Subject: Servo motor with pinion for the wrist of our six-axis robot

We build industrial robots and need a servo motor for the axis that turns the tool, with pinion, holding brake and resolver. We expect 4,000 a year. Our service people exchange the motor whole, on site.

It must give 236 W: 0.5 N m continuously at 4,500 rpm, and 1.5 N m while the tool speeds up. Turned by hand without current, it may cog by no more than 5 % of rated torque. The brake must hold 1.2 N m when the power fails.

The wrist is fixed. It has a 40 H7 bore, 8 mm deep, and four M5 threads on a 55 mm square. Our wheel needs a straight pinion with 8 teeth, module 1.5, 20 degrees, profile shift one third and a 16 mm tip circle, at full depth from 77 to 86 mm ahead of the mounting face. Around the pinion there is 32 mm of clear diameter for the first 35 mm, then 20 mm. Gear oil reaches the mounting face.

Behind that face you have 150 mm, within a 75 mm square. On the cable side, solid parts may reach 65 mm from the axis. The free cables are not counted. The wrist carries the motor, so keep it under 2.2 kg with its cables.

The air reaches 45 C, with dust and splashing water (IP54). Our cabinet supplies 200 V three-phase from the drive, 24 V for the brake, which can sag to 21.6 V, and 7 V at 10 kHz for a one-speed resolver. It also reads a PTC thermistor. Power and feedback go to two separate size 3A sockets, and nobody must be able to swap them.

Price matters, but a stopped robot costs our customers more; think of the middle of the market. A builder of small electric motors will make it. Dies and moulds are fine at this volume, but assembly is by hand at benches, and their gear hobber cannot form the run-out at the end of a tooth gap.

---

## A small force on a long lever

The peak torque sets the load on the teeth: 1,500 / 6 / cos 20° = 266 N, at mid-tooth 81.5 mm ahead of the mounting face. At rated torque it is 89 N. This overhang shapes the shaft and bearings. The other cases are continuous torque in 45 C air, and a hot brake that must still open at 21.6 V.

The front bearing should sit as far forward as it can. A 6003 (17 x 35 x 10) inside the 40 mm pilot would leave 1 mm of metal under the O-ring groove, so it goes just behind, at 4 to 14 mm. The pilot holds the 32 mm lip seal instead.

## What stands where along the shaft

From front to rear come the bearing, motor, brake, rear bearing and resolver. The alternative puts the rear bearing between motor and brake, so that the brake could be reached from behind. Its centre would then lie about 68 mm behind the face, and the front bearing would take 266 x 149.5 / 59 = 674 N. With the rear bearing behind the brake, at 102.5 mm, it takes 266 x 184 / 93.5 = 524 N, against a static rating of 3.25 kN. The rear bearing, a 6000, takes 258 N.

The front bearing holds the shaft both ways, with shoulders and circlips. The rear one floats against a wave washer of 40 N, because the aluminium housings grow more than the shaft. Both are ordered with C3 clearance, since the tight journals and a warm rotor use up a normal one.

## Pinion on a plain nose

The root circle is only 9.25 mm across. A pinion bored for a 6 mm shaft would keep 1.6 mm of steel under each gap. Teeth cut on the motor shaft itself would save a joint, but a spoilt tooth would then scrap a ground shaft 214 mm long.

So the pinion is a separate piece of 16MnCr5, case-hardened and ground, with an 18 mm shank and a 28 mm collar that fit the wrist's clear space. The collar is shrunk on a 15 mm nose, at least 0.017 mm tight. That gives about 83 MPa of pressure and, at a friction of 0.15, some 60 N m of grip, so no key is needed. A shallow groove along the nose lets air out of the blind socket. The run-outs are milled before hobbing, because the hobber cannot form them.

The shaft is C45, turned and ground. At the socket's mouth the nose is bent with 266 x 70.5 / 334 = 56 MPa. Even tripled for notches such as the circlip's groove, that stays below the 300 MPa or so that C45 stands in reversed bending.

## Twelve loose teeth, wound in the open

The stator is 54 mm across and 28 mm long, with a 28 mm bore. At rated torque the pull on the rotor's surface is 500 / 13.5 / (π x 27 x 28) = 0.016 N/mm².

A one-piece stator would have to be wound through slot openings of 1.5 mm, which wastes slot room on the needle's path. Instead each tooth is its own stack of stamped 0.5 mm sheets, with a tongue and groove to its neighbours. It gets two moulded PPS insulators, slot papers and 62 turns of 0.375 mm wire. A ring board joins the twelve coils, so nobody sorts 24 wire ends by hand.

At 1.6 A the back-EMF is 236 / (3 x 1.6) = 49 V a phase, or 85 V between lines, well under 200 V. Heat is the tighter limit. A phase has 3.2 ohm cold and about 4.6 ohm hot, so the copper loses 3 x 1.6² x 4.6 = 35 W. I estimate about 130 C in the winding; a heat balance with the brake's 9.6 W, the iron and the seal is still to be worked out. A thermistor trips at 150 C.

## Smooth turning by hand

Twelve slots and eight poles cog every 15 degrees. One straight row of magnets would cog by an estimated 0.15 N m, far over the limit. Two rows set 7.5 degrees apart largely cancel each other. The step costs no second die: the ribs that space the magnets sit 3.75 degrees off the driving tab, and the rear half of the rotor's sheets is turned over.

## Three housings

A single die-cast body would need draft along the stator's seat, and boring it true would cut deep into the casting. The middle is therefore a 40 mm length of 6063 extrusion, bored to 53.91 mm and shrunk on the stator. Of the 0.09 mm of grip, 0.04 mm is left when the motor is 80 K warmer.

The two ends and both covers have bosses, lobes and pockets, which suits A380 die-casting at 4,000 a year; the seats are machined afterwards, except on the small outlet cover, which is cast to size. Four M3 x 50 screws clamp rear housing, frame and bracket together. The notched corners let the wrist's M5 screws and their key in from behind.

## A brake that carries its own gap

The air gap is 0.15 mm. From the middle of the front bearing to the brake's seat there are 87.5 mm of aluminium. If the disc were fixed to the steel shaft, 80 K of warming would shift the brake past it by 87.5 x 80 x 11e-6 = 0.08 mm. So the brake is a closed unit. A disc with two linings floats on a 12.9 mm square of the shaft, between a sliding armature and a fixed plate, and three ground spacers set the gap.

Six springs at 9.1 N/mm, pressed in by 2.9 mm, give 158 N. On two faces, at a mean radius of 16.5 mm and a friction of 0.3, they hold 2 x 158 x 0.3 x 0.0165 = 1.56 N m. The coil draws 0.4 A at 24 V. Hot and at 21.6 V, I estimate a pull of 320 N across the new gap and 174 N across a gap worn to 0.25 mm.

The magnetic parts are mild steel. The armature and plate are laser-cut and ground, and the yoke is turned.

## Keeping water out and plugs apart

The pilot carries an O-ring, squeezed from 1.8 to 1.5 mm. Both covers lie on rubber gaskets, and a narrow bead seals each end of the frame.

The power cable leaves forward through a grommet. Behind it, a crimped flange shut in by the outlet cover takes pull and twist. The feedback cable leaves upward through an M12 gland. The plugs are bought. Their inserts differ in shroud, ribs and pins, so neither enters the other's socket.

## Building on the rotor

The presses decide the order. If the work stood on the bracket, the force on the rear bearing would pass through the front bearing's balls. So the rotor is the base. It stands on its rear end while the front bearing, seal and warmed pinion go on. Then it is turned over onto the pinion's collar, and the stator, rear housing with brake, and rear bearing follow. The resolver is turned to zero and clamped before the cover closes.

## Check against the brief

- Rated and peak torque, speed: sized for them; to be tested, the winding's temperature above all.
- Cogging under 5 %: estimated at about 2 %; to be tested.
- Brake, 1.2 N m: met by calculation, with 1.56 N m new and 1.5 N m at a 0.25 mm gap. Release at 21.6 V is to be tested.
- Wrist interface and pinion space: sizes met; collar 28 mm in 32, shank 18 mm in 20. The pilot's tolerance for the H7 bore has yet to be set.
- Room: met; 132 of 150 mm behind the face, 68 of 75 mm square, 55.5 of 65 mm from the axis to the top of the gland.
- Mass: met, 1.92 of 2.2 kg.
- Supplies: provided for; the brake's release at 21.6 V is still to be tested. Plugs that cannot be swapped: met.
- IP54 and tightness to gear oil: to be tested.
- Price: not costed; needed before release.

Four weak spots remain. The overhung teeth move by an estimated 0.16 mm at peak torque; their contact must be calculated, and the teeth crowned if it is uneven. The braked shaft can turn 1.2 degrees in the disc's square; the buyer must say whether the wrist allows it. The wire runs at 14.5 A/mm², so the motor depends on losing heat through its frame and flange; if that falls short, the stack must grow into the 18 mm left behind. And the brake cannot come out until the rear bearing is drawn off, so it is a workshop job; on site the whole motor is exchanged.

design.py (build123d, millimetres) builds the pieces and their assembly, and ends with product, the parts list, where each made piece names the folder of its shop programs. Its other words: bodies: what moves as one, the first standing still; joins: how the copies of a body hold; joints: a tree, each at 0 in the pose drawn; after: joints that move first; stops: copies that meet at the end of a range; springs: their two ends; cables: drawn only; order: each copy with the way it comes from, and how far; show: about six seconds of the product at work; stands: false if it is held, hung or bolted down; mounted: what a wall, door or bench holds; part_of: the larger machine; yearly: how many are made in a year; spec: the ratings, loads, sizes and flows of such a product; drives: what moves each axis; tolerances: datums, sizes and fits that matter, by piece. Part 1 of 3:

FILE: design.py
"""Wrist servo motor with pinion for an industrial robot: 236 W, 0.5 N m, holding brake and resolver."""

import functools
import math

from build123d import *


# Pieces on the motor's axis are built along z, which runs to the rear, with y up. A size named ..._AT is a station behind the flange face.

# ---- Outside
LENGTH = 218
TIP_AT = -86
END_AT = TIP_AT + LENGTH
FLANGE, FLANGE_T, FLANGE_CORNER = 68, 8, 3
AXIS_HEIGHT = FLANGE / 2
MOUNT_PITCH, MOUNT_HOLE, MOUNT_SINK = 55, 5.5, 0.4  # four M5, ISO 273 medium
PILOT_D, PILOT_H = 40, 6.5
BODY, FLAT, NARROW_FLAT = 60, 39, 26.4  # across the flats; their width; the width of top and bottom behind the frame screws
NOTCH_R, EDGE_R = 5, 1.2  # the corner notches clear the mounting screws
LEDGE, LEDGE_EDGE, LEDGE_FOOT, CHANNEL_R = 23.6, 19.3, 22, 1.5  # the channels that lead to the frame screws
FRAME_AT, HOUSING_AT, COVER_AT = 24, 64, 110
LUG_T = 4.5
SCREW_NEAR, SCREW_FAR = 16.3, 26.7  # frame and cover screws from the two middle planes
FRAME_SCREWS = [(a * SCREW_NEAR, b * SCREW_FAR) for a in (1, -1) for b in (1, -1)]
COVER_SCREWS = [(y, x) for x, y in FRAME_SCREWS]
COVER_D, COVER_FOOT, COVER_EDGE_R = 57, 4, 1
GLAND_AT, BOSS_W, BOSS_TOP = 122.5, 18, 34
OUTLET_AT, OUTLET_L, OUTLET_W, OUTLET_H = 51.5, 20.5, 23, 14.1
OUTLET_SCREW_AT, OUTLET_SCREW_SIDE, OUTLET_FOOT = 67.5, 8.3, 1.4
POCKET_L, POCKET_SIDE = 6, 5.6
SNOUT_L, SNOUT_W, BULGE_L, BULGE_W, BULGE_H = 2.5, 15, 2.5, 12, 9
POWER_CABLE_D, FEEDBACK_CABLE_D, CABLE_RISE = 8, 6, 6  # the rise is above the outlet gasket
LABEL_AT, LABEL_L, LABEL_W, LABEL_T = 14.5, 47, 33, 0.1

# ---- Shop sizes
M25, M25_PITCH, M25_CLEAR = 2.5, 0.45, 2.9
M3, M3_PITCH, M3_CLEAR = 3, 0.5, 3.4
WASHER_T = 0.45  # serrated conical washers, pressed flat
LEAD_IN = 0.5
STOCK = 0.6  # on cast faces that are machined
DRAFT, CORE_DRAFT, CAST_R = 0.6, 1.8, 0.8
SLIP, PRESS, BOND = 0.04, 0.04, 0.05  # on the diameter
BEARING_GRIP = 0.004  # the middle of k5

# ---- Pinion
TEETH, MODULE, SHIFT, PRESSURE_ANGLE = 8, 1.5, 1 / 3, 20
TIP_D, TEETH_L, HOB_D, TEETH_TURN = 16, 9, 49, 22.5
SHANK_D, SHANK_AT = 18, -62
COLLAR_D, COLLAR_AT, COLLAR_L = 28, -29, 18
RELIEF_D, RELIEF_L, RELIEF_R = 17.4, 2, 0.4  # where the shank meets the collar
NOSE_AT = COLLAR_AT + COLLAR_L
# The pinion is shrunk on a plain, hardened nose and stops on its end; the fit is H6/s6
NOSE_D, NOSE_L, NOSE_BLEND = 15, 15, 2.5
VENT_R, VENT_DEPTH = 1.25, 0.3  # a round groove along the nose lets the air out of the blind socket
CENTRE_D = 3
CENTRE_DEPTH = CENTRE_D * math.sqrt(3) / 2

# ---- Seals and bearings
ORING_BORE, ORING_CORD, ORING_AT, ORING_GROOVE = 37, 1.8, -3.8, 2.5
SEAL_BORE, SEAL_D, SEAL_W, SEAL_AT = 16, 32, 7, 0.8  # DIN 3760 A 16 x 32 x 7; its back lies at the station
FRONT_BEARING = 17, 35, 10, 22.8  # 6003: bore, outside, width, shoulder of the inner ring
REAR_BEARING = 10, 26, 8, 15.1  # 6000
FRONT_BEARING_AT, REAR_BEARING_AT = 4, 98.5
FRONT_BEARING_END = FRONT_BEARING_AT + FRONT_BEARING[2]
SHAFT_CLIP_GROOVE, SHAFT_CLIP_T = 16.2, 1  # DIN 471 17 x 1
BORE_CLIP_GROOVE, BORE_CLIP_T = 37, 1.5  # DIN 472 35 x 1.5
REAR_CLIP_GROOVE, REAR_CLIP_T = 27.2, 1.2  # DIN 472 26 x 1.2
CLIP_PLAY = 0.1
WAVE_OD, WAVE_ID, WAVE_T, WAVE_H = 25.6, 21.4, 0.3, 1.4  # free height 3.2, 40 N as fitted
WAVE_END = REAR_BEARING_AT + REAR_BEARING[2] + WAVE_H
SHIM_BORE, SHIM_T = 19, 0.5  # DIN 988, between wave washer and circlip
REAR_CLIP_AT = WAVE_END + SHIM_T

# ---- Inside of the housings
STATOR_D, FRONT_REGISTER, SPIGOT_L = 54, 53, 2
FRAME_BORE = STATOR_D - 0.09  # shrunk on at 180 C; 0.04 of grip is left when the motor is 80 K warm
FRAME_SWELL = 0.05  # by which the front register opens as the frame is shrunk on; both spigots are H7/js6 in the frame as it then is
BRACKET_ROOM, HOUSING_ROOM, HOUSING_DRAFT = 50.2, 51, 0.9
LOBE_W, LOBE_REACH, LOBE_R = 26, 27, 2.5  # the cores follow the flats, for even walls
BRACKET_FLOOR, FRONT_BOSS_D, FRONT_BOSS_END, FRONT_SHOULDER = 4, 41.5, 18.5, 29
WALL_AT, REAR_BOSS_D, SEAT_AT, SEAT_D, SEAT_RIB = 106, 33, 96.5, 49.5, 6.5  # the bearing's boss and four ribs are faced as the brake's seat
GASKET_T, GASKET_SET = 0.5, 0.4  # free and squeezed
HOUSING_END = COVER_AT - GASKET_SET
COVER_BORE, COVER_WALL, GLAND_ROOM_W, GLAND_ROOM_TOP = 50, 2.5, 14, 27
GLAND_THREAD, GLAND_PITCH = 12, 1.5
WINDOW_W, WINDOW_AT, WINDOW_END = 9, 57.5, 66
EARTH_AT, LUG_THICK, LUG_REACH, LOCK_WASHER_T = 69.2, 0.6, 4.6, 0.8
EARTH_SPOT_D, EARTH_SPOT_DEPTH = 7.5, 0.3  # faced bare for the lug
OUTLET_WALL, OUTLET_ROOM_H, OUTLET_DRAFT = 1.8, 12, 2
PAD_AT, PAD_L, PAD_W, PAD_T, PAD_SET = 48.5, 27.5, 25.6, 1.5, 1.15  # the outlet gasket, free and squeezed
OUTLET_BASE = BODY / 2 + PAD_SET
STOP_L, STOP_W = 7, 5.2  # the outlet cover's feet hold it level and set the gasket's squeeze
STOPS = [(OUTLET_SCREW_AT + 0.8, side * OUTLET_SCREW_SIDE) for side in (1, -1)]
GROMMET_W, GROMMET_LIP, GROMMET_NOSE, GROMMET_GRIP = 11.4, 1, 2.5, 0.4
ANCHOR_W, ANCHOR_H, ANCHOR_T, FERRULE_AF, FERRULE_L, FERRULE_BORE = 18, 11.8, 1, 8.6, 4, 7  # crimped on the power cable's jacket
ANCHOR_RIB_T, ANCHOR_RIB_SIDE = 1.6, 7.8

# ---- Motor: 12 teeth, 8 poles
CORE_AT, CORE_L, SHEET = 27, 28, 0.5
LAYERS = round(CORE_L / SHEET)
CORE_END = CORE_AT + CORE_L
SLOTS, POLES = 12, 8
STATOR_BORE, AIR_GAP = 28, 0.5
TOOTH_W, SHOE_W, SHOE_TIP, SHOE_BACK, YOKE_FLAT = 4.2, 5.8, 14.6, 15.5, 24  # the last three from the axis
TONGUE_R, TONGUE_AT = 0.45, 25.9
LINER, LINER_PLAY, CAP_T, LEG_L = 0.95, 0.15, 1.2, 6  # the insulator's wall at its root; the slot paper lies in the play
PAPER_T, PAPER_CUFF = 0.13, 3  # the cuff stands out at each end of the stack
INNER_CHEEK_W, OUTER_CHEEK_W, CHEEK_H = 8, 11.6, 5.5
COIL_GAP, COIL_END = 0.3, 2.8  # between neighbours; height of the end turns
TAIL_D, TAIL_AT, TAIL_PITCH = 0.5, 18.5, 3.6
BOARD_AT, BOARD_T, BOARD_D, BOARD_BORE = CORE_END + CHEEK_H, 1.6, 49, 17
LEAD_RADIUS, LEAD_PITCH, LEAD_HOLE, TAIL_HOLE = 22, 11, 1.1, 0.8  # the pitch in degrees
BEAD_D, BEAD_L, BEAD_RADIUS, BEAD_ANGLE, BEAD_HOLE = 2.2, 4.5, 21.6, 30, 2.8
BANDAGE, MAGNET_T, MAGNET_ARC = 0.2, 2.5, 39
MAGNET_L = CORE_L / 2
SKEW = 180 / math.lcm(SLOTS, POLES)  # two rows of magnets, half a cogging period apart, leave about 2 % of the rated torque as cogging
ROTOR_D = STATOR_BORE - 2 * AIR_GAP
MAGNET_OD = ROTOR_D - 2 * BANDAGE
ROTOR_CORE_D = MAGNET_OD - 2 * MAGNET_T - BOND
RIB_W, RIB_H = 0.9, 0.8
SHOULDER_D, CORE_SEAT, TAB_W, TAB_DEPTH = 20, 16, 3, 1
BALANCE_T = 2  # two rings close the stack; the holes that balance each rotor are left out
SHOULDER_END, CORE_SEAT_END = CORE_AT - BALANCE_T, CORE_END + BALANCE_T + 1
WAIST_D, WAIST_END = 14, 65  # the shaft keeps clear of the ring board's tracks

# ---- Brake
# A closed unit: a disc, lined on both sides, floats on a square of the shaft between the armature and a counter plate. Three spacers set the gap,
# which is checked with a feeler at the open rim before the brake goes into the housing. Heat and the shaft's end play only shift the square in the disc.
# 158 N of springs on two faces hold 1.6 N m at a friction of 0.3. Hot and at 21.6 V the magnet opens it until the gap has worn to 0.25.
BRAKE_D, BRAKE_BORE, BRAKE_GAP = 49, 14, 0.15
YOKE_AT, YOKE_PILOT_L = 78, 1.5  # the pilot enters the bearing's bore, and keeps dust from the bearing
WINDOW_ID, WINDOW_OD, WINDOW_DEPTH, LEAD_SLOT = 27, 38, 15, 5
POLE_RADIUS = (WINDOW_OD + BRAKE_D) / 4  # the middle of the outer pole
ARMATURE_T, PLATE_T, PLATE_BORE = 3.8, 2.3, 17
DISC_D, DISC_T, LINING_ID, LINING_T = 37, 2, 29, 0.8
ARMATURE_AT = YOKE_AT - BRAKE_GAP - ARMATURE_T
DISC_AT = ARMATURE_AT - LINING_T - DISC_T
PLATE_AT = DISC_AT - LINING_T - PLATE_T
SQUARE, SQUARE_R, SQUARE_CORNERS, SQUARE_END, BRAKE_SHAFT_D = 13, 1.5, 15.9, 75, 12.8
SHAFT_SQUARE = SQUARE - 0.1  # the disc slides freely on it
SPACER_D, SPACER_BORE, SPACER_RADIUS, SPACER_PLAY, SPACER_TURN = 4.5, 2.7, 21.4, 0.06, 60
SPACER_L = YOKE_AT - PLATE_AT - PLATE_T
PIN_D, PIN_L, PIN_OUT, PIN_GRIP, PIN_HOLE, PIN_TURN = 3, 10, 4, 0.02, 3.1, 60
SPRING_COUNT, SPRING_D, SPRING_WIRE, SPRING_COILS, SPRING_FREE, SPRING_L, SPRING_POCKET = 6, 3.6, 0.7, 11, 14.9, 12, 3.8
YOKE_SCREW_TURN, SCREW_NOTCH = 0, 8

# ---- Resolver, size 15
RESOLVER_AT, RESOLVER_L, RESOLVER_D, RESOLVER_BODY, RESOLVER_RIM = 111, 16, 37, 34, 4
RESOLVER_ROTOR, RESOLVER_GAP, RESOLVER_BORE = 20, 0.3, 8
RESOLVER_RECESS, RESOLVER_SEAT = RESOLVER_D + 0.01, RESOLVER_BORE - 0.02  # they centre its stator and its rotor
RIM_AT = RESOLVER_AT + RESOLVER_RIM
CLAMP_AT = RIM_AT - 0.5  # the rim stands proud by more than its tolerance, so that the ring bears on it alone
CLAMP_D, CLAMP_T, CLAMP_SCREW_RADIUS, CLAMP_SCREW_TURN = 48.5, 2.5, 21, 270  # 0.2 N m on each screw stresses the ring with 110 MPa
SHAFT_END = RESOLVER_AT + RESOLVER_L + 1

# ---- Connectors inside the covers, wire to wire
POLE_PITCH, SOCKET_L, SOCKET_DEPTH, PLUG_GRIP_L = 1.2, 4.5, 3, 2.5
BRAKE_CONNECTOR, RESOLVER_CONNECTOR = (4, 1.5), (6, 3)  # poles, thickness
CONNECTOR_RADIUS, CONNECTOR_ANGLE = 21, 205  # the resolver's stands on the clamp ring

# ---- Gland, M12 x 1.5
GLAND_AF, GLAND_H, GLAND_L, GLAND_HEX, GLAND_NECK, GLAND_NUT_AT, GLAND_RING = 16, 22, 7, 4, 13, 7, 0.6

# ---- Plugs: size 3A angled hood with a 21 x 21 insert; x runs back from the mouth, y toward the cable
HOOD, HOOD_R, HOOD_WALL, MOUTH, MOUTH_L, MOUTH_BORE = 26, 3.5, 2.3, 28, 6, 25.4
HOOD_HEEL, HOOD_SHOULDER, HOOD_BEVEL = 47, 11, 2.6
NECK_D, NECK_LEAN, NECK_FOOT, NECK_L, NECK_BORE = 22, 15, 37.5, 31, 16  # the neck's axis leaves the hood's axis at its foot
PEG_AT, PEG_D, PEG_TOP, TAB_L, TAB_WIDE = 11, 4.6, 18, 19, 7.5
MARK_AT, MARK_D = (40, 4), 8
FIXING_AT, FIXING_D = 15, 6
INSERT, INSERT_R, INSERT_OUT, INSERT_END, SHROUD_DEPTH = 21, 2.5, 3, 22, 11
# The two inserts differ in shroud, ribs and pins, so that neither enters the other's socket. A rib is (y, z, height along y, width)
POWER_SHROUD, POWER_RIBS, POWER_CONTACT_D, POWER_CONTACT_TIP = 1.1, [(9.4, 0, 2.4, 8)], 2.5, -2.5
POWER_CONTACTS = [(5.2, 2.9), (5.2, -2.9), (0, 5.8), (0, 0), (0, -5.8), (-5.2, 5.8), (-5.2, 0), (-5.2, -5.8)]
FEEDBACK_SHROUD, FEEDBACK_RIBS, FEEDBACK_CONTACT_D, FEEDBACK_CONTACT_TIP = 2, [(8.5, 2.8, 4, 1.8), (8.5, -2.8, 4, 1.8), (-8.5, 0, 12, 1.8)], 1.6, -0.5
FEEDBACK_CONTACTS = [(4.6, 5.6), (4.6, 0), (4.6, -5.6), (0, 4), (0, 0), (0, -4), (-5, 4.6), (-5, -4.6)]
RIB_SET, NUB_W, NUB_H = 1, 1.6, 0.7  # the feedback insert's ribs begin inside the shroud, and it has a nub outside
NUT_D, NUT_L = 23.5, 9
POWER_PLUG = (-24.1, -172.1, 17.0), (-3, -6, 21)
FEEDBACK_PLUG = (72.1, -141.9, 18.2), (6, 2, 13)

BASE = (Align.CENTER, Align.CENTER, Align.MIN)


# ---- Outlines and common features
def lean(height, angle=DRAFT):
    return height * math.tan(math.radians(angle))


def polar(radius, angle):
    return radius * math.cos(math.radians(angle)), radius * math.sin(math.radians(angle))


def thirds(radius, turn):
    return [polar(radius, turn + 120 * k) for k in range(3)]


def all_round(quarter):
    """Corners (x, y, radius) of a shape with two planes of symmetry, from those of its first quarter."""
    half = quarter + [(-x, y, r) for x, y, r in reversed(quarter)]
    return half + [(x, -y, r) for x, y, r in reversed(half)]


def outline(corners, z=0):
    """A face at height z through corners (x, y, radius)."""
    with BuildSketch(Plane.XY.offset(z), mode=Mode.PRIVATE) as sketch:
        Polygon(*[corner[:2] for corner in corners])
        for x, y, radius in corners:
            if radius:
                fillet(sketch.vertices().sort_by_distance((x, y, 0))[0], radius)
    return sketch.sketch.face()


def tapered(face, height, angle):
    """A prism over a level face that narrows by the draft angle."""
    with BuildPart(mode=Mode.PRIVATE) as prism:
        extrude(face, height, dir=(0, 0, 1))
        sides = prism.faces().filter_by(Plane.XY, reverse=True)
        draft(sides, Plane(face.center(), z_dir=(0, 0, height)), angle)
    return prism.part


def level_edges(builder, z):
    return builder.edges().filter_by(lambda edge: abs(edge.bounding_box().min.Z - z) + edge.bounding_box().size.Z < 0.01)


def circles(builder, *places):
    """The round edges about z at places (diameter, z)."""
    edges = builder.edges().filter_by(GeomType.CIRCLE)
    return [edge for edge in edges for d, z in places if abs(2 * edge.radius - d) + (edge.arc_center - (0, 0, z)).length < 0.01]


def turned(points):
    """A body of revolution about z through points (diameter, z)."""
    with BuildPart(mode=Mode.PRIVATE) as body:
        with BuildSketch(Plane.XZ):
            Polygon(*[(d / 2, z) for d, z in points])
        revolve(axis=Axis.Z)
    return body.part


def ring(outer, inner, length):
    return turned([(inner, 0), (outer, 0), (outer, length), (inner, length)])


def closed(points):
    """A turned profile, closed along the axis."""
    return [(0, points[0][1]), *points, (0, points[-1][1])]


def drilled(d, depth):
    """A blind hole from z = 0 down, with the drill's point."""
    return turned([(0, 0), (d, 0), (d, -depth), (0, -depth - lean(d / 2, 20))])


def tapped(d, pitch, depth, run_out=3):
    """A blind thread from z = 0 down, over a core hole that is some pitches deeper."""
    core, floor = d - pitch, -depth - run_out * pitch
    return turned([(0, 0), (d, 0), (d, -depth), (core, -depth), (core, floor), (0, floor - lean(core / 2, 20))])


def from_above(z, x=0, y=BODY / 2):
    """The place of a radial hole in the top of a housing."""
    return Location((x, y, z), (-90, 0, 0))


FRONT_SECTION = all_round([(BODY / 2, FLAT / 2, EDGE_R), (FLAT / 2, FLAT / 2, NOTCH_R), (FLAT / 2, BODY / 2, EDGE_R)])
REAR_SECTION = all_round([(BODY / 2, FLAT / 2, EDGE_R), (LEDGE_FOOT, FLAT / 2, 2 * CHANNEL_R), (LEDGE_EDGE, LEDGE, EDGE_R), (NARROW_FLAT / 2, LEDGE, CHANNEL_R), (NARROW_FLAT / 2, BODY / 2, EDGE_R)])
CROSS_SECTION = all_round([(BODY / 2, FLAT / 2, EDGE_R), (NARROW_FLAT / 2, FLAT / 2, 0), (NARROW_FLAT / 2, BODY / 2, EDGE_R)])


def lobed_room(d, z, lobes):
    """The mouth of a core: a circle with lobes behind the flats."""
    with BuildSketch(Plane.XY.offset(z), mode=Mode.PRIVATE) as room:
        Circle(d / 2)
        for turn in lobes:
            RectangleRounded(2 * LOBE_REACH, LOBE_W, LOBE_R, rotation=turn)
        fillet(room.vertices().filter_by(lambda corner: abs(math.hypot(corner.X, corner.Y) - d / 2) < 0.01 and abs(corner.X * corner.Y) > 1), 1.5)
    return room.sketch.face()


def spigot(d, root, tip, lobes):
    """A cast spigot with its stock, left out in front of the lobes."""
    with BuildPart(mode=Mode.PRIVATE) as arcs:
        add(turned(closed([(d + 2.4 * STOCK, root), (d + 2 * STOCK, tip)])))
        for turn in lobes:
            with Locations(Rotation(0, 0, turn)):
                add(tapered(outline(all_round([(BODY, LOBE_W / 2 + 0.4, 0)]), tip), root - tip, CORE_DRAFT), mode=Mode.SUBTRACT)
    return arcs.part


def cover_outline(z):
    """Foot of the rear cover: its cup, two ears for the screws, and a tab at top and bottom."""
    with BuildSketch(Plane.XY.offset(z), mode=Mode.PRIVATE) as foot:
        add(outline(CROSS_SECTION))
        Circle(COVER_D / 2)
    return foot.sketch.face()


# ---- Front bracket
BRACKET_THREAD = 7
BRACKET_FRONT_BORE = [(SEAL_D + 2 * LEAD_IN, -PILOT_H), (SEAL_D, -PILOT_H + 2 * LEAD_IN), (SEAL_D, SEAL_AT), (FRONT_SHOULDER, SEAL_AT)]
BRACKET_REAR_BORE = [(FRONT_BEARING[1] + 2 * LEAD_IN, FRONT_BOSS_END), (FRONT_BEARING[1], FRONT_BOSS_END - LEAD_IN), (FRONT_BEARING[1], FRONT_BEARING_AT), (FRONT_SHOULDER, FRONT_BEARING_AT), (FRONT_SHOULDER, SEAL_AT)]
BRACKET_PILOT = [(PILOT_D - 2 * LEAD_IN, -PILOT_H), (PILOT_D, -PILOT_H + LEAD_IN), (PILOT_D, 0)]
FRONT_SPIGOT_D = FRONT_REGISTER + FRAME_SWELL
BRACKET_SPIGOT = [(FRONT_SPIGOT_D - 0.6, FRAME_AT + SPIGOT_L), (FRONT_SPIGOT_D, FRAME_AT + SPIGOT_L - 0.3), (FRONT_SPIGOT_D, FRAME_AT)]
MOUNT_HOLES = [(a * MOUNT_PITCH / 2, b * MOUNT_PITCH / 2) for a in (1, -1) for b in (1, -1)]
CLEAR_OF_ALL = 100  # a diameter beyond every corner


@functools.cache
def front_bracket_casting():
    half, top = FLANGE / 2, FRAME_AT + SPIGOT_L + STOCK
    with BuildPart() as casting:
        extrude(outline(all_round([(half, half - FLANGE_CORNER, 3), (half - FLANGE_CORNER, half, 3)]), -STOCK), FLANGE_T + STOCK, taper=1)
        extrude(outline(FRONT_SECTION, FLANGE_T), FRAME_AT + STOCK - FLANGE_T, taper=DRAFT)
        add(turned(closed([(PILOT_D + 2 * STOCK, -PILOT_H - STOCK), (PILOT_D + 3 * STOCK, -STOCK)])))
        add(spigot(FRONT_REGISTER, FRAME_AT + STOCK, top, (0, 90)))
        add(tapered(lobed_room(BRACKET_ROOM, top, (0, 90)), BRACKET_FLOOR - top, CORE_DRAFT), mode=Mode.SUBTRACT)
        add(turned(closed([(FRONT_BOSS_D + 1, BRACKET_FLOOR), (FRONT_BOSS_D, FRONT_BOSS_END)])))
        fillet(level_edges(casting, BRACKET_FLOOR), CAST_R)
        fillet(level_edges(casting, FLANGE_T).filter_by(lambda edge: max(map(abs, tuple(edge.center())[:2])) < BODY / 2 + 0.1), CAST_R)
        seal, seat, neck = SEAL_D - 2 * STOCK, FRONT_BEARING[1] - 2 * STOCK, FRONT_SHOULDER - 2 * STOCK
        add(turned(closed([(seal, -PILOT_H - STOCK), (seal - 0.5, SEAL_AT - STOCK), (neck, SEAL_AT - STOCK), (neck + 0.3, FRONT_BEARING_AT + STOCK), (seat - 0.7, FRONT_BEARING_AT + STOCK), (seat, FRONT_BOSS_END)])), mode=Mode.SUBTRACT)
        fillet(circles(casting, (PILOT_D + 3 * STOCK, -STOCK), (seal - 0.5, SEAL_AT - STOCK), (seat - 0.7, FRONT_BEARING_AT + STOCK)), STOCK)
    return casting.part


def make_front_bracket():
    groove = ORING_AT - ORING_GROOVE / 2, ORING_AT + ORING_GROOVE / 2
    with BuildPart() as bracket:
        add(front_bracket_casting())
        add(turned([(0, -10), (0, -PILOT_H), *BRACKET_PILOT, (CLEAR_OF_ALL, 0), (CLEAR_OF_ALL, -10)]), mode=Mode.SUBTRACT)
        add(turned([(0, 30), (0, FRAME_AT + SPIGOT_L), *BRACKET_SPIGOT, (CLEAR_OF_ALL, FRAME_AT), (CLEAR_OF_ALL, 30)]), mode=Mode.SUBTRACT)
        add(turned(closed(BRACKET_FRONT_BORE + BRACKET_REAR_BORE[-2::-1])), mode=Mode.SUBTRACT)
        with Locations((0, 0, groove[0])):
            add(ring(PILOT_D + 1, ORING_BORE, ORING_GROOVE), mode=Mode.SUBTRACT)
        with Locations((0, 0, FRONT_BEARING_END)):
            Cylinder(BORE_CLIP_GROOVE / 2, BORE_CLIP_T + CLIP_PLAY, align=BASE, mode=Mode.SUBTRACT)
        with Locations(*MOUNT_HOLES):
            add(turned(closed([(MOUNT_HOLE + 2 * MOUNT_SINK, 0), (MOUNT_HOLE, MOUNT_SINK), (MOUNT_HOLE, FLANGE_T)])), mode=Mode.SUBTRACT)
        with Locations(*[(x, y, FRAME_AT) for x, y in FRAME_SCREWS]):
            add(tapped(M3, M3_PITCH, BRACKET_THREAD), mode=Mode.SUBTRACT)
    return bracket.part


# ---- Frame: a length of extrusion
FRAME_TUBE, FRAME_VOID = 52, 4  # as extruded: the bore, and the voids that even out the corners
FRAME_VOIDS = [(x * 0.98, y * 0.95) for x, y in COVER_SCREWS]
FRAME_SEATS = [(FRAME_BORE + 2 * LEAD_IN, HOUSING_AT), (FRAME_BORE, HOUSING_AT - LEAD_IN), (FRAME_BORE, CORE_AT), (FRONT_REGISTER, CORE_AT), (FRONT_REGISTER, FRAME_AT + 0.3), (FRONT_REGISTER + 0.6, FRAME_AT)]
WINDOW_R = 2.7


def make_frame():
    with BuildPart() as frame:
        with BuildSketch(Plane.XY.offset(FRAME_AT)):
            add(outline(FRONT_SECTION))
            with Locations(*FRAME_SCREWS):
                Circle(M3_CLEAR / 2, mode=Mode.SUBTRACT)
            with Locations(*FRAME_VOIDS):
                Circle(FRAME_VOID / 2, mode=Mode.SUBTRACT)
        extrude(amount=HOUSING_AT - FRAME_AT)
        add(turned(closed(FRAME_SEATS)), mode=Mode.SUBTRACT)
        with BuildSketch(Plane.XZ.offset(-BODY / 2)):  # window for the leads
            with Locations((0, HOUSING_AT)):
                RectangleRounded(WINDOW_W, 2 * (HOUSING_AT - WINDOW_AT), WINDOW_R)
        extrude(amount=5, mode=Mode.SUBTRACT)
    return frame.part


# ---- Rear housing
COVER_THREAD, CLAMP_THREAD = 7, 5.3
OUTLET_THREAD, OUTLET_RUN_OUT = 3.8, 1.6  # blind, so that no water follows the screws into the motor
RING_D, SPIGOT_D = COVER_BORE - 0.15, FRAME_BORE
HOUSING_SPIGOT = [(SPIGOT_D - 0.6, HOUSING_AT - SPIGOT_L), (SPIGOT_D, HOUSING_AT - SPIGOT_L + 0.3), (SPIGOT_D, HOUSING_AT)]
REAR_BORE = REAR_BEARING[1] + 0.01  # H6: the outer ring floats
HOUSING_FRONT_BORE = [(SEAT_D, SEAT_AT - 2), (SEAT_D, SEAT_AT), (REAR_BORE + 0.6, SEAT_AT), (REAR_BORE, SEAT_AT + 0.3), (REAR_BORE, RESOLVER_AT - LEAD_IN)]
HOUSING_REAR_BORE = [(RESOLVER_RECESS + 0.6, CLAMP_AT), (RESOLVER_RECESS, CLAMP_AT - 0.3), (RESOLVER_RECESS, RESOLVER_AT), (REAR_BORE + 2 * LEAD_IN, RESOLVER_AT), (REAR_BORE, RESOLVER_AT - LEAD_IN)]
REAR_GROOVE = REAR_CLIP_AT - CLIP_PLAY, REAR_CLIP_AT + REAR_CLIP_T
HOUSING_RING = [(RING_D - 2 * LEAD_IN, CLAMP_AT), (RING_D, CLAMP_AT - LEAD_IN), (RING_D, HOUSING_END)]
YOKE_SCREWS, PIN_SPOT = thirds(POLE_RADIUS, YOKE_SCREW_TURN), polar(POLE_RADIUS, PIN_TURN)
CLAMP_SCREWS = thirds(CLAMP_SCREW_RADIUS, CLAMP_SCREW_TURN)
OUTLET_SCREWS = [from_above(OUTLET_SCREW_AT, side * OUTLET_SCREW_SIDE) for side in (1, -1)]


def seat_pockets(z):
    """The mouths of the pockets between the bearing's boss and the ribs of the brake's seat."""
    with BuildSketch(Plane.XY.offset(z), mode=Mode.PRIVATE) as pockets:
        Circle(SEAT_D / 2 - STOCK)
        Circle(REAR_BOSS_D / 2, mode=Mode.SUBTRACT)
        for turn in (PIN_TURN, *[YOKE_SCREW_TURN + 120 * k for k in range(3)]):
            Rectangle(SEAT_D, SEAT_RIB, rotation=turn, align=(Align.MIN, Align.CENTER), mode=Mode.SUBTRACT)
        fillet(pockets.vertices(), 2)
    return pockets.sketch.faces()


@functools.cache
def rear_housing_casting():
    face, mouth, back, top = HOUSING_AT - STOCK, HOUSING_AT - SPIGOT_L - STOCK, HOUSING_END + STOCK, CLAMP_AT + STOCK
    with BuildPart() as casting:
        add(tapered(outline(REAR_SECTION, face), back - face, DRAFT))
        add(tapered(outline(FRONT_SECTION, face), LUG_T + STOCK, DRAFT))
        add(spigot(FRAME_BORE, face, mouth, (0,)))
        add(turned(closed([(RING_D + 2.6 * STOCK, back), (RING_D + 2 * STOCK, top)])))
        floor = SEAT_AT - STOCK
        add(tapered(lobed_room(HOUSING_ROOM, mouth, (0,)), floor - mouth, HOUSING_DRAFT), mode=Mode.SUBTRACT)
        fillet(level_edges(casting, floor), 0.6)
        for pocket in seat_pockets(floor):
            add(tapered(pocket, WALL_AT - floor, 3), mode=Mode.SUBTRACT)
        fillet(level_edges(casting, WALL_AT), CAST_R)
        seat, rim = REAR_BEARING[1] - 2 * STOCK, RESOLVER_D - 2 * STOCK
        add(turned(closed([(seat + 0.4, floor), (seat - 0.4, RESOLVER_AT + STOCK), (rim - 0.4, RESOLVER_AT + STOCK), (rim, top)])), mode=Mode.SUBTRACT)
        fillet(circles(casting, (RING_D + 2.6 * STOCK, back), (rim - 0.4, RESOLVER_AT + STOCK)), STOCK)
    return casting.part


def make_rear_housing():
    with BuildPart() as housing:
        add(rear_housing_casting())
        add(turned([(0, 55), (0, HOUSING_AT - SPIGOT_L), *HOUSING_SPIGOT, (CLEAR_OF_ALL, HOUSING_AT), (CLEAR_OF_ALL, 55)]), mode=Mode.SUBTRACT)
        add(turned([(0, 120), (0, CLAMP_AT), *HOUSING_RING, (CLEAR_OF_ALL, HOUSING_END), (CLEAR_OF_ALL, 120)]), mode=Mode.SUBTRACT)
        add(turned(closed(HOUSING_FRONT_BORE + HOUSING_REAR_BORE[-2::-1])), mode=Mode.SUBTRACT)
        add(turned(closed([(REAR_CLIP_GROOVE, station) for station in REAR_GROOVE])), mode=Mode.SUBTRACT)
        with Locations(*[(x, y, HOUSING_AT) for x, y in FRAME_SCREWS]):
            Cylinder(M3_CLEAR / 2, LUG_T, align=BASE, mode=Mode.SUBTRACT)
        with Locations(*[(x, y, HOUSING_END) for x, y in COVER_SCREWS]):
            add(tapped(M25, M25_PITCH, COVER_THREAD), mode=Mode.SUBTRACT)
        with Locations(*[(x, y, CLAMP_AT) for x, y in CLAMP_SCREWS]):
            add(tapped(M25, M25_PITCH, CLAMP_THREAD), mode=Mode.SUBTRACT)
        with Locations(*[(x, y, HOUSING_END) for x, y in YOKE_SCREWS]):
            Cylinder(SCREW_NOTCH / 2, 10, align=BASE, mode=Mode.SUBTRACT)
            Cylinder(M3_CLEAR / 2, 2 * (HOUSING_END - SEAT_AT), mode=Mode.SUBTRACT)
        with Locations((*PIN_SPOT, SEAT_AT)):
            Cylinder(PIN_HOLE / 2, CLAMP_AT - SEAT_AT, align=BASE, mode=Mode.SUBTRACT)
        with BuildSketch(Plane.XZ.offset(-BODY / 2)):  # window for the leads
            with Locations((0, WINDOW_END - 5)):
                RectangleRounded(WINDOW_W, 10, WINDOW_R)
        extrude(amount=6, mode=Mode.SUBTRACT)
        with Locations(*OUTLET_SCREWS):
            add(tapped(M25, M25_PITCH, OUTLET_THREAD, OUTLET_RUN_OUT), mode=Mode.SUBTRACT)
        with Locations(from_above(EARTH_AT, y=BODY / 2 - EARTH_SPOT_DEPTH)):
            Cylinder(EARTH_SPOT_D / 2, 1, align=BASE, mode=Mode.SUBTRACT)
            Cylinder(M3 / 2, 12, mode=Mode.SUBTRACT)
    return housing.part


# ---- Rear cover
COVER_SEAT = [(COVER_BORE + 2 * LEAD_IN, COVER_AT), (COVER_BORE, COVER_AT + LEAD_IN), (COVER_BORE, CLAMP_AT + 0.5)]


def keyhole(d, width, top, z):
    """A circle with the gland's boss on top."""
    with BuildSketch(Plane.XY.offset(z), mode=Mode.PRIVATE) as shape:
        Circle(d / 2)
        Rectangle(width, top, align=(Align.CENTER, Align.MIN))
        fillet(shape.vertices().filter_by(lambda corner: abs(abs(corner.X) - width / 2) < 0.01), 1.6)
    return shape.sketch.face()


@functools.cache
def rear_cover_casting():
    face, root = COVER_AT - STOCK, COVER_AT + COVER_FOOT
    with BuildPart() as casting:
        add(tapered(keyhole(COVER_D, BOSS_W, BOSS_TOP, root), END_AT - root, 1))
        fillet(level_edges(casting, END_AT), COVER_EDGE_R)
        add(tapered(cover_outline(root), face - root, 1))
        add(tapered(keyhole(COVER_BORE - STOCK, GLAND_ROOM_W, GLAND_ROOM_TOP, face), END_AT - COVER_WALL - face, 1), mode=Mode.SUBTRACT)
        fillet(level_edges(casting, END_AT - COVER_WALL), CAST_R)
    return casting.part


GLAND_SEAT = BOSS_TOP - 0.5


def make_rear_cover():
    with BuildPart() as cover:
        add(rear_cover_casting())
        add(turned([(0, 100), (0, COVER_SEAT[-1][1]), *COVER_SEAT[::-1], (CLEAR_OF_ALL, COVER_AT), (CLEAR_OF_ALL, 100)]), mode=Mode.SUBTRACT)
        with Locations(*[(x, y, COVER_AT) for x, y in COVER_SCREWS]):
            Cylinder(M25_CLEAR / 2, COVER_FOOT, align=BASE, mode=Mode.SUBTRACT)
        with Locations(from_above(GLAND_AT, y=GLAND_SEAT)):
            Box(30, 30, 2, align=BASE, mode=Mode.SUBTRACT)  # the gland's seat
            Cylinder(GLAND_THREAD / 2, 22, mode=Mode.SUBTRACT)
    return cover.part


def make_cover_gasket():
    with BuildPart() as gasket:
        with BuildSketch():
            add(cover_outline(0))
            Circle(COVER_BORE / 2 + 0.2, mode=Mode.SUBTRACT)
            with Locations(*COVER_SCREWS):
                Circle(M3 / 2, mode=Mode.SUBTRACT)
        extrude(amount=GASKET_T)
    return gasket.part


# ---- Power outlet: built with x along the motor from the flange face, z up from the gasket
OUTLET_END = OUTLET_AT + OUTLET_L
SNOUT_AT = OUTLET_AT - SNOUT_L
POCKET_AT = OUTLET_SCREW_AT - POCKET_L / 2
GROMMET_END = OUTLET_AT + OUTLET_WALL + lean(OUTLET_H, OUTLET_DRAFT)
ANCHOR_AT = GROMMET_END + GROMMET_LIP
ANCHOR_RIB_AT = ANCHOR_AT + ANCHOR_T + lean(OUTLET_H, OUTLET_DRAFT)
OUTLET_ROOM = [
    (x, side * y, r)
    for side, order in ((-1, 1), (1, -1))
    for x, y, r in [
        (OUTLET_AT + OUTLET_WALL, OUTLET_W / 2 - OUTLET_WALL, 1.2),
        (POCKET_AT - OUTLET_WALL, OUTLET_W / 2 - OUTLET_WALL, 1.5),
        (POCKET_AT - OUTLET_WALL, POCKET_SIDE - 1.6, 1),
        (OUTLET_END - OUTLET_WALL, POCKET_SIDE - 1.6, 1.5),
    ][::order]
]


def arch(width, x, foot=0):
    """A round-headed opening about the cable, across the motor at x; its sides lean with the cover's draft."""
    with BuildSketch(Plane.YZ.offset(x), mode=Mode.PRIVATE) as shape:
        with BuildLine():
            right, left = (width / 2, CABLE_RISE), (-width / 2, CABLE_RISE)
            spread = width / 2 + lean(CABLE_RISE, OUTLET_DRAFT)
            Polyline(left, (-spread, foot), (spread, foot), right)
            ThreePointArc(right, (0, CABLE_RISE + width / 2), left)
        make_face()
    return shape.sketch.face()


def outlet_room():
    """The room for the leads, the niche for the earth screw, the seat of the grommet, and two ribs behind the cable's anchor."""
    with BuildPart(mode=Mode.PRIVATE) as room:
        add(tapered(outline(OUTLET_ROOM), OUTLET_ROOM_H, OUTLET_DRAFT))
        with BuildSketch():
            with Locations((OUTLET_END + BULGE_L - OUTLET_WALL, 0)):
                RectangleRounded(8, 2 * POCKET_SIDE - 4, 2.5, align=(Align.MAX, Align.CENTER))
        extrude(amount=BULGE_H - OUTLET_WALL, taper=OUTLET_DRAFT)
        fillet(level_edges(room, OUTLET_ROOM_H), 0.6)
        extrude(arch(GROMMET_W, SNOUT_AT), SNOUT_L + OUTLET_WALL + 1)
        with BuildSketch():
            with Locations(*[(ANCHOR_RIB_AT + ANCHOR_RIB_T / 2, side * (ANCHOR_RIB_SIDE + 2)) for side in (1, -1)]):
                RectangleRounded(ANCHOR_RIB_T, 4, 0.5)
        extrude(amount=OUTLET_H, taper=-OUTLET_DRAFT, mode=Mode.SUBTRACT)
    return room.part


def make_outlet_cover():
    with BuildPart() as cover:
        with BuildSketch():
            with Locations((OUTLET_AT + OUTLET_L / 2, 0)):
                RectangleRounded(OUTLET_L, OUTLET_W, 1.8)
        extrude(amount=OUTLET_H, taper=OUTLET_DRAFT)
        fillet(cover.faces().sort_by(Axis.Z)[-1].edges(), 1)
        with BuildSketch():  # the bulge over the earth screw
            with Locations((OUTLET_END - 1, 0)):
                RectangleRounded(2 * (BULGE_L + 1), BULGE_W, 3)
        extrude(amount=BULGE_H, taper=OUTLET_DRAFT)
        extrude(arch(SNOUT_W, SNOUT_AT), SNOUT_L + 1)
        add(outlet_room(), mode=Mode.SUBTRACT)
        with BuildSketch(Plane.XY.offset(OUTLET_H)):  # pockets for the screw heads
            with Locations(*[(OUTLET_SCREW_AT, side * (POCKET_SIDE + 4.5)) for side in (1, -1)]):
                RectangleRounded(POCKET_L, 9.6, 2)
        extrude(amount=OUTLET_FOOT - OUTLET_H, taper=1.5, mode=Mode.SUBTRACT)
        with BuildSketch():
            with Locations(*STOPS):
                SlotOverall(STOP_L, STOP_W)
        extrude(amount=-PAD_T, taper=OUTLET_DRAFT)
        split(bisect_by=Plane((HOUSING_AT - STOCK, 0, -PAD_SET), z_dir=(lean(1), 0, 1)))  # the soles follow the housing's draft
        with Locations(*[(OUTLET_SCREW_AT, side * OUTLET_SCREW_SIDE, -PAD_T) for side in (1, -1)]):
            Cone(M25_CLEAR / 2 + 0.06, M25_CLEAR / 2, PAD_T + OUTLET_FOOT, align=BASE, mode=Mode.SUBTRACT)
    return cover.part


def make_grommet():
    """Drawn 0.2 into the cover and by its grip into the cable; its lip lies between the cover's wall and the anchor."""
    with BuildPart() as grommet:
        extrude(arch(GROMMET_W + 0.4, SNOUT_AT), GROMMET_END - SNOUT_AT)
        with BuildSketch(Plane.YZ.offset(GROMMET_END)):
            Rectangle(GROMMET_W + 4, CABLE_RISE + GROMMET_W / 2 - 0.6, align=(Align.CENTER, Align.MIN))
        extrude(amount=GROMMET_LIP)
        with Locations(Location((SNOUT_AT, 0, CABLE_RISE), (0, -90, 0))):
            Cone(GROMMET_W / 2, POWER_CABLE_D / 2 + 0.8, GROMMET_NOSE, align=BASE)
            Cylinder(POWER_CABLE_D / 2 - GROMMET_GRIP, 30, mode=Mode.SUBTRACT)
    return grommet.part


def make_cable_anchor():
    """A ferrule, crimped 0.5 a side into the jacket. The cover shuts its flange in, against pull, push and twist; x = 0 is the flange's front."""
    with BuildPart() as anchor:
        with BuildSketch(Plane.YZ):
            RectangleRounded(ANCHOR_W, ANCHOR_H, 1, align=(Align.CENTER, Align.MIN))
        extrude(amount=ANCHOR_T)
        with BuildSketch(Plane.YZ):
            with Locations((0, CABLE_RISE)):
                RegularPolygon(FERRULE_AF / 2, 6, major_radius=False)
        extrude(amount=FERRULE_L)
        with Locations(Location((0, 0, CABLE_RISE), (0, 90, 0))):
            Cylinder(FERRULE_BORE / 2, FERRULE_L, align=BASE, mode=Mode.SUBTRACT)
    return anchor.part


PAD_OPENING = [
    (x, side * y, r)
    for side, order in ((-1, 1), (1, -1))
    for x, y, r in [(WINDOW_AT - 1, WINDOW_W / 2, 1.5), (WINDOW_END - 0.5, WINDOW_W / 2, 0), (OUTLET_SCREW_AT, 3.7, 0), (EARTH_AT + 3.4, 3.7, 2.5)][::order]
]


def make_outlet_gasket():
    with BuildPart() as gasket:
        with BuildSketch():
            with Locations((PAD_AT + PAD_L / 2, 0)):
                RectangleRounded(PAD_L, PAD_W, 2.5)
            add(outline(PAD_OPENING), mode=Mode.SUBTRACT)
            with Locations(*STOPS):
                SlotOverall(STOP_L + 0.4, STOP_W + 0.4, mode=Mode.SUBTRACT)
        extrude(amount=PAD_T)
    return gasket.part


def make_earth_lug():
    """Angled crimp lug for M3; the barrel stands up at -x."""
    with BuildPart() as lug:
        with BuildSketch():
            Circle(2.8)
            Rectangle(LUG_REACH, 2.6, align=(Align.MAX, Align.CENTER))
            Circle(1.6, mode=Mode.SUBTRACT)
        extrude(amount=LUG_THICK)
        with Locations((-LUG_REACH, 0, 0)):
            Cylinder(1.3, 2.6, align=BASE)
        with Locations((-LUG_REACH, 0, LUG_THICK)):
            Cylinder(0.8, 3, align=BASE, mode=Mode.SUBTRACT)
    return lug.part


def make_lock_washer():
    """DIN 127 B M3, pressed flat."""
    with BuildPart() as washer:
        add(ring(6.2, 3.1, LOCK_WASHER_T))
        Box(M3 + 1, 0.4, LOCK_WASHER_T, align=(Align.MIN, Align.CENTER, Align.MIN), mode=Mode.SUBTRACT)
    return washer.part


def make_serrated_washer(d):
    """Conical safety washer for a cap screw; its serrations, which bite through paint, are left out"""
    return ring({M25: 4.8, M3: 5.5}[d], d + 0.2, WASHER_T)


def make_label():
    with BuildPart() as label:
        with BuildSketch():
            RectangleRounded(LABEL_L, LABEL_W, 1)
        extrude(amount=LABEL_T)
    return label.part


# ---- Pinion
PITCH_R = MODULE * TEETH / 2
ROOT_R = PITCH_R - MODULE * (1.25 - SHIFT)
PINION_FRONT = [(TIP_D - 1, TIP_AT), (TIP_D, TIP_AT + 0.5), (TIP_D, SHANK_AT - 0.6), (SHANK_D, SHANK_AT + 0.4)]
PINION_RELIEF = [(SHANK_D, COLLAR_AT - RELIEF_L), (RELIEF_D, COLLAR_AT - RELIEF_L + 1), (RELIEF_D, COLLAR_AT)]
PINION_COLLAR = [(COLLAR_D - 0.6, COLLAR_AT), (COLLAR_D, COLLAR_AT + 0.3)]
PINION_REAR = [(COLLAR_D, NOSE_AT - 0.5), (COLLAR_D - 1, NOSE_AT)]
NOSE_TIP = NOSE_AT - NOSE_L
PINION_SOCKET = [(NOSE_D + 1, NOSE_AT), (NOSE_D, NOSE_AT - LEAD_IN), (NOSE_D, NOSE_TIP + 0.4), (NOSE_D - 0.8, NOSE_TIP)]


def tooth_gap():
    """One gap about +x, on the plane where the full depth ends: involute flanks, radial below the base circle."""
    alpha = math.radians(PRESSURE_ANGLE)
    base = PITCH_R * math.cos(alpha)

    def flank(r):
        roll = math.acos(min(base / r, 1))
        half = (math.pi / 2 - 2 * SHIFT * math.tan(alpha)) / TEETH - (math.tan(alpha) - alpha) + math.tan(roll) - roll
        return polar(r, math.degrees(half))

    top = TIP_D / 2 + 0.1
    upper = [flank(base + (top - base) * (k / 4) ** 1.5) for k in range(5)]
    with BuildSketch(Plane.XY.offset(TIP_AT + TEETH_L), mode=Mode.PRIVATE) as gap:
        with BuildLine():
            Spline(*upper)
            Line(upper[0], flank(ROOT_R))
            mirror(about=Plane.XZ)
            ThreePointArc(flank(ROOT_R), (ROOT_R, 0), (flank(ROOT_R)[0], -flank(ROOT_R)[1]))
            Polyline(upper[-1], (top, upper[-1][1]), (top, -upper[-1][1]), (upper[-1][0], -upper[-1][1]))
        make_face()
    return gap.sketch.face()


def make_pinion():
    with BuildPart() as cut:
        extrude(tooth_gap(), TEETH_L + 1, dir=(0, 0, -1))
        revolve(tooth_gap(), Axis((ROOT_R + HOB_D / 2, 0, TIP_AT + TEETH_L), (0, 1, 0)), 35)  # the gap runs out in an arc
    with BuildPart() as pinion:
        add(turned([(0, TIP_AT + CENTRE_DEPTH), (CENTRE_D, TIP_AT), *PINION_FRONT, *PINION_RELIEF, *PINION_COLLAR, *PINION_REAR, *PINION_SOCKET, (0, NOSE_TIP)]))
        fillet(circles(pinion, (RELIEF_D, COLLAR_AT)), RELIEF_R)
        with PolarLocations(0, TEETH):
            add(cut.part, mode=Mode.SUBTRACT)
    return pinion.part


# ---- Shaft and rotor
SQUARE_AT = WAIST_END + 2
NOSE_SEAT, FRONT_JOURNAL, REAR_JOURNAL = NOSE_D + PRESS, FRONT_BEARING[0] + BEARING_GRIP, REAR_BEARING[0] + BEARING_GRIP
# points (diameter, z), from the nose back
SHAFT_FRONT = [
    (NOSE_SEAT - 1.2, NOSE_TIP), (NOSE_SEAT, NOSE_TIP + 0.6), (NOSE_SEAT, NOSE_AT),
    (SEAL_BORE, NOSE_AT + NOSE_BLEND), (SEAL_BORE, SEAL_AT),
    (FRONT_JOURNAL, SEAL_AT + LEAD_IN), (FRONT_JOURNAL, FRONT_BEARING_END),
    (SHOULDER_D - 0.6, FRONT_BEARING_END), (SHOULDER_D, FRONT_BEARING_END + 0.3),
]
SHAFT_CORE = [(SHOULDER_D, SHOULDER_END - 0.3), (SHOULDER_D - 0.6, SHOULDER_END), (CORE_SEAT, SHOULDER_END)]

SHAFT_WAIST = [(CORE_SEAT, CORE_SEAT_END), (WAIST_D, CORE_SEAT_END + 1), (WAIST_D, WAIST_END), (SQUARE_CORNERS, SQUARE_AT)]
SHAFT_REAR = [
    (SQUARE_CORNERS, SQUARE_END), (BRAKE_SHAFT_D, SQUARE_END + 2), (BRAKE_SHAFT_D, REAR_BEARING_AT - 0.3), (BRAKE_SHAFT_D - 0.6, REAR_BEARING_AT),
    (REAR_JOURNAL, REAR_BEARING_AT), (REAR_JOURNAL, RESOLVER_AT - 0.3), (REAR_JOURNAL - 0.6, RESOLVER_AT),
    (RESOLVER_SEAT, RESOLVER_AT), (RESOLVER_SEAT, SHAFT_END - 0.3), (RESOLVER_SEAT - 0.6, SHAFT_END),
]
FLATS_AT, FLATS_END = WAIST_END, SQUARE_END + 2  # the tabs of the rotor laminations pass over a flat
TAB_FLOOR = CORE_SEAT / 2 - TAB_DEPTH + 0.05
VENT_FLOOR = NOSE_SEAT / 2 - VENT_DEPTH


def make_shaft():
    with BuildPart() as shaft:
        add(turned([(0, NOSE_TIP + CENTRE_DEPTH), (CENTRE_D, NOSE_TIP), *SHAFT_FRONT, *SHAFT_CORE, *SHAFT_WAIST, *SHAFT_REAR, (CENTRE_D, SHAFT_END), (0, SHAFT_END - CENTRE_DEPTH)]))
        with Locations((0, 0, FRONT_BEARING_AT - SHAFT_CLIP_T - CLIP_PLAY)):
            add(ring(SHOULDER_D, SHAFT_CLIP_GROOVE, SHAFT_CLIP_T + CLIP_PLAY), mode=Mode.SUBTRACT)
        with BuildSketch(Plane.YZ.offset(TAB_FLOOR)):  # groove for the tabs of the rotor laminations
            with Locations((0, (CORE_AT + CORE_SEAT_END) / 2)):
                SlotOverall(CORE_SEAT_END - CORE_AT + 2 * TAB_W, TAB_W, rotation=90)
        extrude(amount=SHOULDER_D, mode=Mode.SUBTRACT)
        with BuildSketch(Plane.YZ.offset(VENT_FLOOR + VENT_R)):  # vent of the pinion's socket
            with Locations((0, NOSE_AT - NOSE_L / 2)):
                SlotCenterToCenter(NOSE_L, 2 * VENT_R, rotation=90)
            split(bisect_by=Plane.YZ)
        revolve(axis=Axis((VENT_FLOOR + VENT_R, 0, 0), (0, 0, 1)), mode=Mode.SUBTRACT)
        with Locations((0, 0, FLATS_AT)), PolarLocations(SHAFT_SQUARE / 2, 4):  # the square that drives the brake disc
            Box(2, SQUARE_CORNERS, FLATS_END - FLATS_AT, align=(Align.MIN, Align.CENTER, Align.MIN), mode=Mode.SUBTRACT)
    return shaft.part


def rotor_lamination_outline():
    with BuildSketch(mode=Mode.PRIVATE) as shape:
        Circle(ROTOR_CORE_D / 2)
        with PolarLocations(ROTOR_CORE_D / 2, POLES, SKEW / 2):  # ribs that space the magnets; the rear half of the stack is turned over, which gives the skew
            RectangleRounded(2 * RIB_H, RIB_W, 0.25)
        Circle((CORE_SEAT + BOND) / 2, mode=Mode.SUBTRACT)
        with Locations((CORE_SEAT / 2 + 0.15, 0)):  # driving tab
            RectangleRounded(2 * TAB_DEPTH, TAB_W - SLIP, 0.3)
    return shape.sketch.face()


def make_rotor_lamination():
    with BuildPart() as lamination:
        extrude(rotor_lamination_outline(), SHEET)
    return lamination.part


def make_magnet():
    with BuildPart() as magnet:
        with BuildSketch(Plane.XZ.rotated((0, 0, -MAGNET_ARC / 2))):
            with Locations((MAGNET_OD / 2, 0)):
                Rectangle(MAGNET_T, MAGNET_L, align=(Align.MAX, Align.MIN))
        revolve(axis=Axis.Z, revolution_arc=MAGNET_ARC)
    return magnet.part


def make_bandage():
    return ring(ROTOR_D, MAGNET_OD, CORE_L)


BALANCE_OUTSIDE = [(MAGNET_OD - 0.6, 0), (MAGNET_OD, 0.3), (MAGNET_OD, BALANCE_T)]
BALANCE_BORE = [(CORE_SEAT + BOND + 0.6, 0), (CORE_SEAT + BOND, 0.3), (CORE_SEAT + BOND, BALANCE_T)]


def make_balance_ring():
    with BuildPart() as balance_ring:
        add(turned(BALANCE_OUTSIDE + BALANCE_BORE[::-1]))
    return balance_ring.part


# ---- Stator: each piece of a tooth lies about +x
def tooth_outline():
    half = 180 / SLOTS
    seam = YOKE_FLAT * math.tan(math.radians(half))
    side = [(STATOR_BORE / 2 - 1, SHOE_W / 2, 0), (SHOE_TIP, SHOE_W / 2, 0.3), (SHOE_BACK, TOOTH_W / 2, 0.5), (YOKE_FLAT, TOOTH_W / 2, 0.25), (YOKE_FLAT, seam, 0), (*polar(STATOR_D, half), 0)]
    with BuildSketch(mode=Mode.PRIVATE) as shape:
        add(outline([(x, -y, r) for x, y, r in side] + side[::-1]))
        Circle(STATOR_D / 2, mode=Mode.INTERSECT)
        Circle(STATOR_BORE / 2, mode=Mode.SUBTRACT)
        with Locations(polar(TONGUE_AT, -half)):  # tongue and groove locate the neighbours
            Circle(TONGUE_R)
        with Locations(polar(TONGUE_AT, half)):
            Circle(TONGUE_R + 0.03, mode=Mode.SUBTRACT)
    return shape.sketch.face()


def make_tooth_lamination():
    with BuildPart() as lamination:
        extrude(tooth_outline(), SHEET)
    return lamination.part


BOBBIN_IN, BOBBIN_OUT = SHOE_BACK + LINER_PLAY, YOKE_FLAT - LINER_PLAY
COIL_IN, COIL_OUT, COIL_CORE = BOBBIN_IN + LINER, BOBBIN_OUT - LINER, TOOTH_W / 2 + LINER_PLAY + LINER


def make_slot_paper():
    """Lines one side of a tooth from the shoe to the yoke, under the legs of both insulators, and folds over the coil to part it from the next phase; z = 0 is the middle of the stack."""
    slope, seam = (SHOE_W - TOOTH_W) / 2 / (SHOE_BACK - SHOE_TIP), math.tan(math.pi / SLOTS)
    creases = [(SHOE_TIP - 0.3, SHOE_W / 2 + 0.3 * slope), (SHOE_BACK, TOOTH_W / 2), (YOKE_FLAT, TOOTH_W / 2), (YOKE_FLAT, YOKE_FLAT * seam), (COIL_IN, COIL_IN * seam)]
    with BuildPart() as paper:
        with BuildSketch():
            with BuildLine():
                FilletPolyline(*creases, radius=0.45)
                offset(amount=PAPER_T, side=Side.LEFT)
            make_face()
        extrude(amount=CORE_L / 2 + PAPER_CUFF, both=True)
        with Locations(*[(0, 0, side * (CORE_L + PAPER_CUFF) / 2) for side in (1, -1)]):  # notched for the insulators' caps
            Box(STATOR_D, 2 * COIL_CORE + 0.4, PAPER_CUFF, mode=Mode.SUBTRACT)
    return paper.part


def make_insulator():
    """Half a bobbin: the cap lies on the end of the stack at z = 0, and two legs hold the slot papers."""
    tooth, inner, outer = TOOTH_W / 2 + LINER_PLAY, INNER_CHEEK_W / 2, OUTER_CHEEK_W / 2
    coil_side = [(BOBBIN_IN, inner, 0), (COIL_IN, inner, 0), (COIL_IN, COIL_CORE, 0), (COIL_OUT, COIL_CORE, 0), (COIL_OUT, outer, 0), (BOBBIN_OUT, outer, 0)]
    leg = coil_side + [(BOBBIN_OUT, tooth, 0.35), (BOBBIN_IN, tooth, 0)]
    with BuildPart() as insulator:
        extrude(outline([(x, -y, r) for x, y, r in coil_side] + coil_side[::-1]), CAP_T)
        for side in (1, -1):
            extrude(outline([(x, side * y, r) for x, y, r in leg][::-side]), -LEG_L, taper=0.5)
        for x, width in ((BOBBIN_IN, INNER_CHEEK_W), (COIL_OUT, OUTER_CHEEK_W)):
            with BuildSketch(Plane.XY.offset(CAP_T)):
                with Locations((x + LINER / 2, 0)):
                    Rectangle(LINER, width)
            extrude(amount=CHEEK_H - CAP_T, taper=1)
    return insulator.part


def make_coil():
    """62 turns of 0.375 wire, 0.8 ohm, with both ends led up through the ring board; z = 0 is the middle of the stack."""
    length = CORE_L + 2 * CAP_T
    with BuildPart() as coil:
        for x in (COIL_IN, COIL_OUT):
            width = 2 * x * math.tan(math.pi / SLOTS) - COIL_GAP
            with BuildSketch(Plane.YZ.offset(x)):
                RectangleRounded(width, length + 2 * COIL_END, 2)
        loft(ruled=True)
        Box(2 * STATOR_D, 2 * COIL_CORE, length, mode=Mode.SUBTRACT)
        with Locations(*[(TAIL_AT, side * TAIL_PITCH / 2, length / 2 + 1) for side in (1, -1)]):
            Cylinder(TAIL_D / 2, CHEEK_H - CAP_T + BOARD_T, align=BASE)
    return coil.part


TOOTH_ANGLES = [360 / SLOTS * k for k in range(SLOTS)]
LEAD_ANGLES = [90 + LEAD_PITCH * k for k in (-1, 0, 1)]


def tail(angle, side):
    """Where a coil's start (side -1) or finish (side 1) meets the ring board."""
    point = Vector(TAIL_AT, side * TAIL_PITCH / 2).rotate(Axis.Z, angle)
    return point.X, point.Y


def make_ring_board():
    with BuildPart() as board:
        with BuildSketch():
            Circle(BOARD_D / 2)
            Circle(BOARD_BORE / 2, mode=Mode.SUBTRACT)
            with Locations(*[tail(angle, side) for angle in TOOTH_ANGLES for side in (1, -1)]):
                Circle(TAIL_HOLE / 2, mode=Mode.SUBTRACT)
            with Locations(*[polar(LEAD_RADIUS, angle) for angle in LEAD_ANGLES]):
                Circle(LEAD_HOLE / 2, mode=Mode.SUBTRACT)
            with Locations(polar(BEAD_RADIUS, BEAD_ANGLE)):
                Circle(BEAD_HOLE / 2, mode=Mode.SUBTRACT)
        extrude(amount=BOARD_T)
    return board.part


def make_thermistor():
    with BuildPart() as bead:
        Cylinder(BEAD_D / 2, BEAD_L, align=BASE)
        fillet(bead.edges().sort_by(Axis.Z)[-1], 0.6)
    return bead.part


# ---- Brake
YOKE_PILOT = REAR_BEARING[1] - SLIP
YOKE_OUTSIDE = [(YOKE_PILOT - 0.6, SEAT_AT + YOKE_PILOT_L), (YOKE_PILOT, SEAT_AT + YOKE_PILOT_L - 0.3), (YOKE_PILOT, SEAT_AT), (BRAKE_D - 1, SEAT_AT), (BRAKE_D, SEAT_AT - 0.5), (BRAKE_D, YOKE_AT)]
SPACERS = thirds(SPACER_RADIUS, SPACER_TURN)
SPRINGS = [polar(POLE_RADIUS, 360 / SPRING_COUNT * (k + 0.5)) for k in range(SPRING_COUNT)]
PIN_DEPTH, SPRING_DEPTH, YOKE_THREAD, PLATE_THREAD = PIN_L - PIN_OUT, SPRING_L - BRAKE_GAP, 7.7, 6.9


def make_brake_disc():
    with BuildPart() as disc:
        with BuildSketch():
            Circle(DISC_D / 2)
            RectangleRounded(SQUARE, SQUARE, SQUARE_R, mode=Mode.SUBTRACT)
        extrude(amount=DISC_T)
    return disc.part


def make_lining():
    return ring(DISC_D, LINING_ID, LINING_T)


def brake_plate(thickness, hole):
    with BuildPart(mode=Mode.PRIVATE) as plate:
        with BuildSketch():
            Circle(BRAKE_D / 2)
            Circle(PLATE_BORE / 2, mode=Mode.SUBTRACT)
            with Locations(*SPACERS):
                Circle(hole / 2, mode=Mode.SUBTRACT)
        extrude(amount=thickness)
    return plate.part


def make_armature():
    """Slides on the three spacers, which keep it from turning."""
    return brake_plate(ARMATURE_T, SPACER_D)


def make_counter_plate():
    return brake_plate(PLATE_T, M25_CLEAR)


SPACER_OUTSIDE = [(SPACER_D - SPACER_PLAY - 0.4, 0), (SPACER_D - SPACER_PLAY, 0.2), (SPACER_D - SPACER_PLAY, SPACER_L)]
